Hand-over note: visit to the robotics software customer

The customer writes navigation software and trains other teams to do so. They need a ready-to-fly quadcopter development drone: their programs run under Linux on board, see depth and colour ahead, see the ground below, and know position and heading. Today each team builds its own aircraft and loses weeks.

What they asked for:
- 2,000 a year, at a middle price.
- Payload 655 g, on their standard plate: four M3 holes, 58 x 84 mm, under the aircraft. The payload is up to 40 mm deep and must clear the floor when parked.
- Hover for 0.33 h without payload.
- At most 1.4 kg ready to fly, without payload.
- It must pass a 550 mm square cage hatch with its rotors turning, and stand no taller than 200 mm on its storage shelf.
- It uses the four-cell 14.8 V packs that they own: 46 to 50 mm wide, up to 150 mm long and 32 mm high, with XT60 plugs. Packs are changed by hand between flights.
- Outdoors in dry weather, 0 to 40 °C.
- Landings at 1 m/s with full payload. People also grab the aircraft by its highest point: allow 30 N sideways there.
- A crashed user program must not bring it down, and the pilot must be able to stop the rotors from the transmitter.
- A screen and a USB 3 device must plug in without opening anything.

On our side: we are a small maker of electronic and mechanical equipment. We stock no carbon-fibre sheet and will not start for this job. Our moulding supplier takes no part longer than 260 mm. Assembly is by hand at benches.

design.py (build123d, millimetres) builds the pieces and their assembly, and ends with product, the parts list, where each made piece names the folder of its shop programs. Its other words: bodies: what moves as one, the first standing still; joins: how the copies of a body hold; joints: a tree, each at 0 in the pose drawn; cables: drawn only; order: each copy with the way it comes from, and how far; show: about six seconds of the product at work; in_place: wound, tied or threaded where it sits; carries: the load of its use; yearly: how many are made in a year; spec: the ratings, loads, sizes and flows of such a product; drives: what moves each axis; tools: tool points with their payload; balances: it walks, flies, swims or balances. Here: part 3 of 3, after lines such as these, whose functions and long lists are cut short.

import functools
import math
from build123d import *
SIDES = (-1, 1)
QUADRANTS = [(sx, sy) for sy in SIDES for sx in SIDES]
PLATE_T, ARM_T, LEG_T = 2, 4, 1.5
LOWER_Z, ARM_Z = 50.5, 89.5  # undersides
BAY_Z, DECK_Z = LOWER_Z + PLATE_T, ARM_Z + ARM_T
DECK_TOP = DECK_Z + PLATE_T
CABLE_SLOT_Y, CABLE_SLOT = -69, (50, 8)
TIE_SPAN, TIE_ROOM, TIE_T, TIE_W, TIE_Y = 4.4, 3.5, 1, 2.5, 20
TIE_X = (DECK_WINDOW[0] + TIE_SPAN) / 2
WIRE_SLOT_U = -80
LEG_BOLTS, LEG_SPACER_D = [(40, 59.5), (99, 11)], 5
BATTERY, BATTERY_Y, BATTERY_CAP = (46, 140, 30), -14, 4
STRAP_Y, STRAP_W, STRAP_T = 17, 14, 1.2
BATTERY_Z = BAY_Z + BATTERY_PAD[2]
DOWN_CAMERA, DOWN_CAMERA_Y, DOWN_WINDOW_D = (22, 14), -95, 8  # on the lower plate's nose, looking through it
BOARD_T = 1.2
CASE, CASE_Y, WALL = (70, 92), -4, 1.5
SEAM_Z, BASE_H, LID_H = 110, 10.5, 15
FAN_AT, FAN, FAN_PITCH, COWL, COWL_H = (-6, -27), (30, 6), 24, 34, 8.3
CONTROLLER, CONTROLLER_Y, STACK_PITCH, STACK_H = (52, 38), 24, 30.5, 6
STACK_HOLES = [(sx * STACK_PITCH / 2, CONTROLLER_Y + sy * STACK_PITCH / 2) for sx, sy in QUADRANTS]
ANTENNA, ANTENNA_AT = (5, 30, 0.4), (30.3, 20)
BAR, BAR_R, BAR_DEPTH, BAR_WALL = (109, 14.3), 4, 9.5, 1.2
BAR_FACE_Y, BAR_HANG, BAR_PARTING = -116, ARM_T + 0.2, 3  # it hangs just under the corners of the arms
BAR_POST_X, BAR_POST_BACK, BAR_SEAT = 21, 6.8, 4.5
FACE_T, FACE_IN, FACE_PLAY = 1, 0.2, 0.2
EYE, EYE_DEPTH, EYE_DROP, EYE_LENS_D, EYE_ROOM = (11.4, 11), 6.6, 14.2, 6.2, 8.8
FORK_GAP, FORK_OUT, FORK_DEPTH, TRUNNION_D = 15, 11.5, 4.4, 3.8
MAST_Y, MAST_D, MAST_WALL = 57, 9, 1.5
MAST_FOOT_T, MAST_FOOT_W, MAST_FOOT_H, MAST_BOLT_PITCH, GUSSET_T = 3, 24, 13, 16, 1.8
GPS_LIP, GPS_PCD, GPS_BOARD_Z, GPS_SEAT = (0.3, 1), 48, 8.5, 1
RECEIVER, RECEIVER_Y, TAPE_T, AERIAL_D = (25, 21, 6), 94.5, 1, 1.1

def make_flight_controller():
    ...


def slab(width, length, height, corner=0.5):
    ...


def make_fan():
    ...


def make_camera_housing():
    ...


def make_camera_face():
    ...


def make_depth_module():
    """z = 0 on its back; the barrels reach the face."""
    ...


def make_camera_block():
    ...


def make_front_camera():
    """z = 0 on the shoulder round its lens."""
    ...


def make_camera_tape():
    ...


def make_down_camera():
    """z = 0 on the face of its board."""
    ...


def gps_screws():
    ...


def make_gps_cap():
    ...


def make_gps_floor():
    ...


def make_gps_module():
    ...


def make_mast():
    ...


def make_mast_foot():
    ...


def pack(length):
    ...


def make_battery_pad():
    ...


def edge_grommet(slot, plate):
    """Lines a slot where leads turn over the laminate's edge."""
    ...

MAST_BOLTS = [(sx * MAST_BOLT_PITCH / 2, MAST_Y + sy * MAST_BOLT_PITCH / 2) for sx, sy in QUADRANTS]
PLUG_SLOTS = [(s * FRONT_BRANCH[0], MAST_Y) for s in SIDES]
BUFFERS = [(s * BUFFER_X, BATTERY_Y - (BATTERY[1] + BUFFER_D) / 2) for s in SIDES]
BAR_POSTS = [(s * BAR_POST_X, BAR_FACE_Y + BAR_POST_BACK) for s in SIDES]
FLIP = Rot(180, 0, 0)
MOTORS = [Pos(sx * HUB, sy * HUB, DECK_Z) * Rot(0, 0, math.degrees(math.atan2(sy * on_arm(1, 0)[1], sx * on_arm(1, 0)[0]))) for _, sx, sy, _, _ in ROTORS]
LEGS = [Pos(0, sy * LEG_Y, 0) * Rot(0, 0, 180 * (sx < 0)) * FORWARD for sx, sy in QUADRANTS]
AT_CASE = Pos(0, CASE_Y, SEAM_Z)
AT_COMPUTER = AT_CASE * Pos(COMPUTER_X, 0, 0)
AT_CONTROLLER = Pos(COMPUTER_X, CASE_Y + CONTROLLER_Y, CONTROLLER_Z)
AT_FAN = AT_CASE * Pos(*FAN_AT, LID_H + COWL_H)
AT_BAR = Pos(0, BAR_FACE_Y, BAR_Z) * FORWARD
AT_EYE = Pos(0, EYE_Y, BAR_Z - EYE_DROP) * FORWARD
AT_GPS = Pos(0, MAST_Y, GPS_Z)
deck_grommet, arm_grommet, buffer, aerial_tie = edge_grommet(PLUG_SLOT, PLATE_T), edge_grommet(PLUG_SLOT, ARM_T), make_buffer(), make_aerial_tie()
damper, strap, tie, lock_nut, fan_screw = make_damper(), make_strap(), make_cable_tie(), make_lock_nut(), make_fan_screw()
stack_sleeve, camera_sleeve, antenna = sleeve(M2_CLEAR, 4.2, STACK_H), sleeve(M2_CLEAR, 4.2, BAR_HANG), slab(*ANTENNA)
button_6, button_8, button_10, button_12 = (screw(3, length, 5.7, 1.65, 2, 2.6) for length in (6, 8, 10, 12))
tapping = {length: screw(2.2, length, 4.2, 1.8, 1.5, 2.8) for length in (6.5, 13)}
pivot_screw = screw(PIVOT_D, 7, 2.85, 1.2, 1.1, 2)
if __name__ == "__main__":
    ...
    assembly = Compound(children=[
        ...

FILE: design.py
        *[AT_COMPUTER * Pos(*at, BOARD_T) * stack_sleeve for at in STACK_HOLES],  # Stack spacer
        AT_CONTROLLER * make_flight_controller(),  # Flight controller board-1
        *[AT_COMPUTER * Pos(*at, STACK_H + 2 * BOARD_T) * tapping[13] for at in STACK_HOLES],  # Stack screw
        AT_FAN * Pos(0, 0, -WALL - FAN[1]) * make_fan(),  # Fan-1
        *[AT_FAN * at * fan_screw for at in GridLocations(FAN_PITCH, FAN_PITCH, 2, 2)],  # Fan screw
        *[AT_CASE * Pos(s * ANTENNA_AT[0], ANTENNA_AT[1], LID_H - WALL) * FLIP * antenna for s in SIDES],  # Wireless antenna
        AT_BAR * make_camera_housing(),  # Camera housing-1
        AT_BAR * Pos(0, 0, -BAR_SEAT) * make_depth_module(),  # Depth camera-1
        AT_BAR * Pos(0, 0, -FACE_IN - FACE_T) * make_camera_face(),  # Camera face-1
        *[Pos(*at, DECK_Z - BAR_HANG) * camera_sleeve for at in BAR_POSTS],  # Camera spacer
        *[Pos(*at, DECK_TOP) * tapping[13] for at in BAR_POSTS],  # Housing screw
        AT_EYE * make_camera_block(),  # Camera block-1
        AT_EYE * Pos(0, 0, EYE_DEPTH / 2 - BAR_WALL) * make_front_camera(),  # Front camera-1
        *[AT_EYE * Rot(0, 90 * s, 0) * Pos(0, 0, FORK_OUT) * pivot_screw for s in SIDES],  # Pivot screw
        Pos(0, DOWN_CAMERA_Y, BAY_Z) * make_camera_tape(),  # Camera tape-1
        Pos(0, DOWN_CAMERA_Y, BAY_Z + TAPE_T) * FLIP * make_down_camera(),  # Down camera-1
        Pos(0, MAST_Y, DECK_TOP) * make_mast_foot(),  # Mast foot-1
        *[Pos(*at, DECK_TOP + MAST_FOOT_T) * button_10 for at in MAST_BOLTS],  # Mast screw
        Pos(0, MAST_Y, DECK_TOP + MAST_FOOT_T) * make_mast(),  # Mast-1
        AT_GPS * make_gps_floor(),  # GPS floor-1
        AT_GPS * Pos(0, 0, GPS_BOARD_Z) * make_gps_module(),  # GPS module-1
        AT_GPS * make_gps_cap(),  # GPS cap-1
        *[AT_GPS * at * Pos(0, 0, GPS_SEAT) * FLIP * tapping[13] for at in gps_screws()],  # GPS screw
        Pos(0, RECEIVER_Y, DECK_Z) * FLIP * slab(*RECEIVER[:2], TAPE_T, 2),  # Foam tape-1
        Pos(0, RECEIVER_Y, DECK_Z - TAPE_T) * FLIP * slab(*RECEIVER, 2),  # Radio receiver-1
        Pos(0, BATTERY_Y + BATTERY_CAP / 2, BATTERY_Z) * pack(BATTERY[1] - BATTERY_CAP),  # Battery-1
        Pos(0, BATTERY_Y + (BATTERY_CAP - BATTERY[1]) / 2, BATTERY_Z) * pack(BATTERY_CAP),  # Battery end cap-1
        Pos(0, 0, BAY_Z) * make_battery_pad(),  # Battery pad-1
        *[Pos(*at, BAY_Z) * buffer for at in BUFFERS],  # Battery buffer
        *[Pos(*at, LOWER_Z) * FLIP * button_6 for at in BUFFERS],  # Buffer screw, thread lock
        *[Pos(0, s * STRAP_Y, BAY_Z) * strap for s in SIDES],  # Battery strap
        *[Pos(sx * TIE_X, sy * TIE_Y, DECK_Z) * Rot(0, 0, 180 * (sx < 0)) * tie for sx, sy in QUADRANTS],  # Cable tie
        *[place * Pos(*LEG_BOLTS[0]) * aerial_tie for place in LEGS[2:]],  # Aerial tie
        Pos(0, CABLE_SLOT_Y, DECK_Z) * edge_grommet(CABLE_SLOT, PLATE_T),  # Grommet-1
        *[Pos(*at, DECK_Z) * Rot(0, 0, 90) * deck_grommet for at in PLUG_SLOTS],  # Deck grommet
        *[place * Pos(WIRE_SLOT_U, 0, -ARM_T) * Rot(0, 0, 90) * arm_grommet for place in MOTORS[2:]],  # Arm grommet
    ])
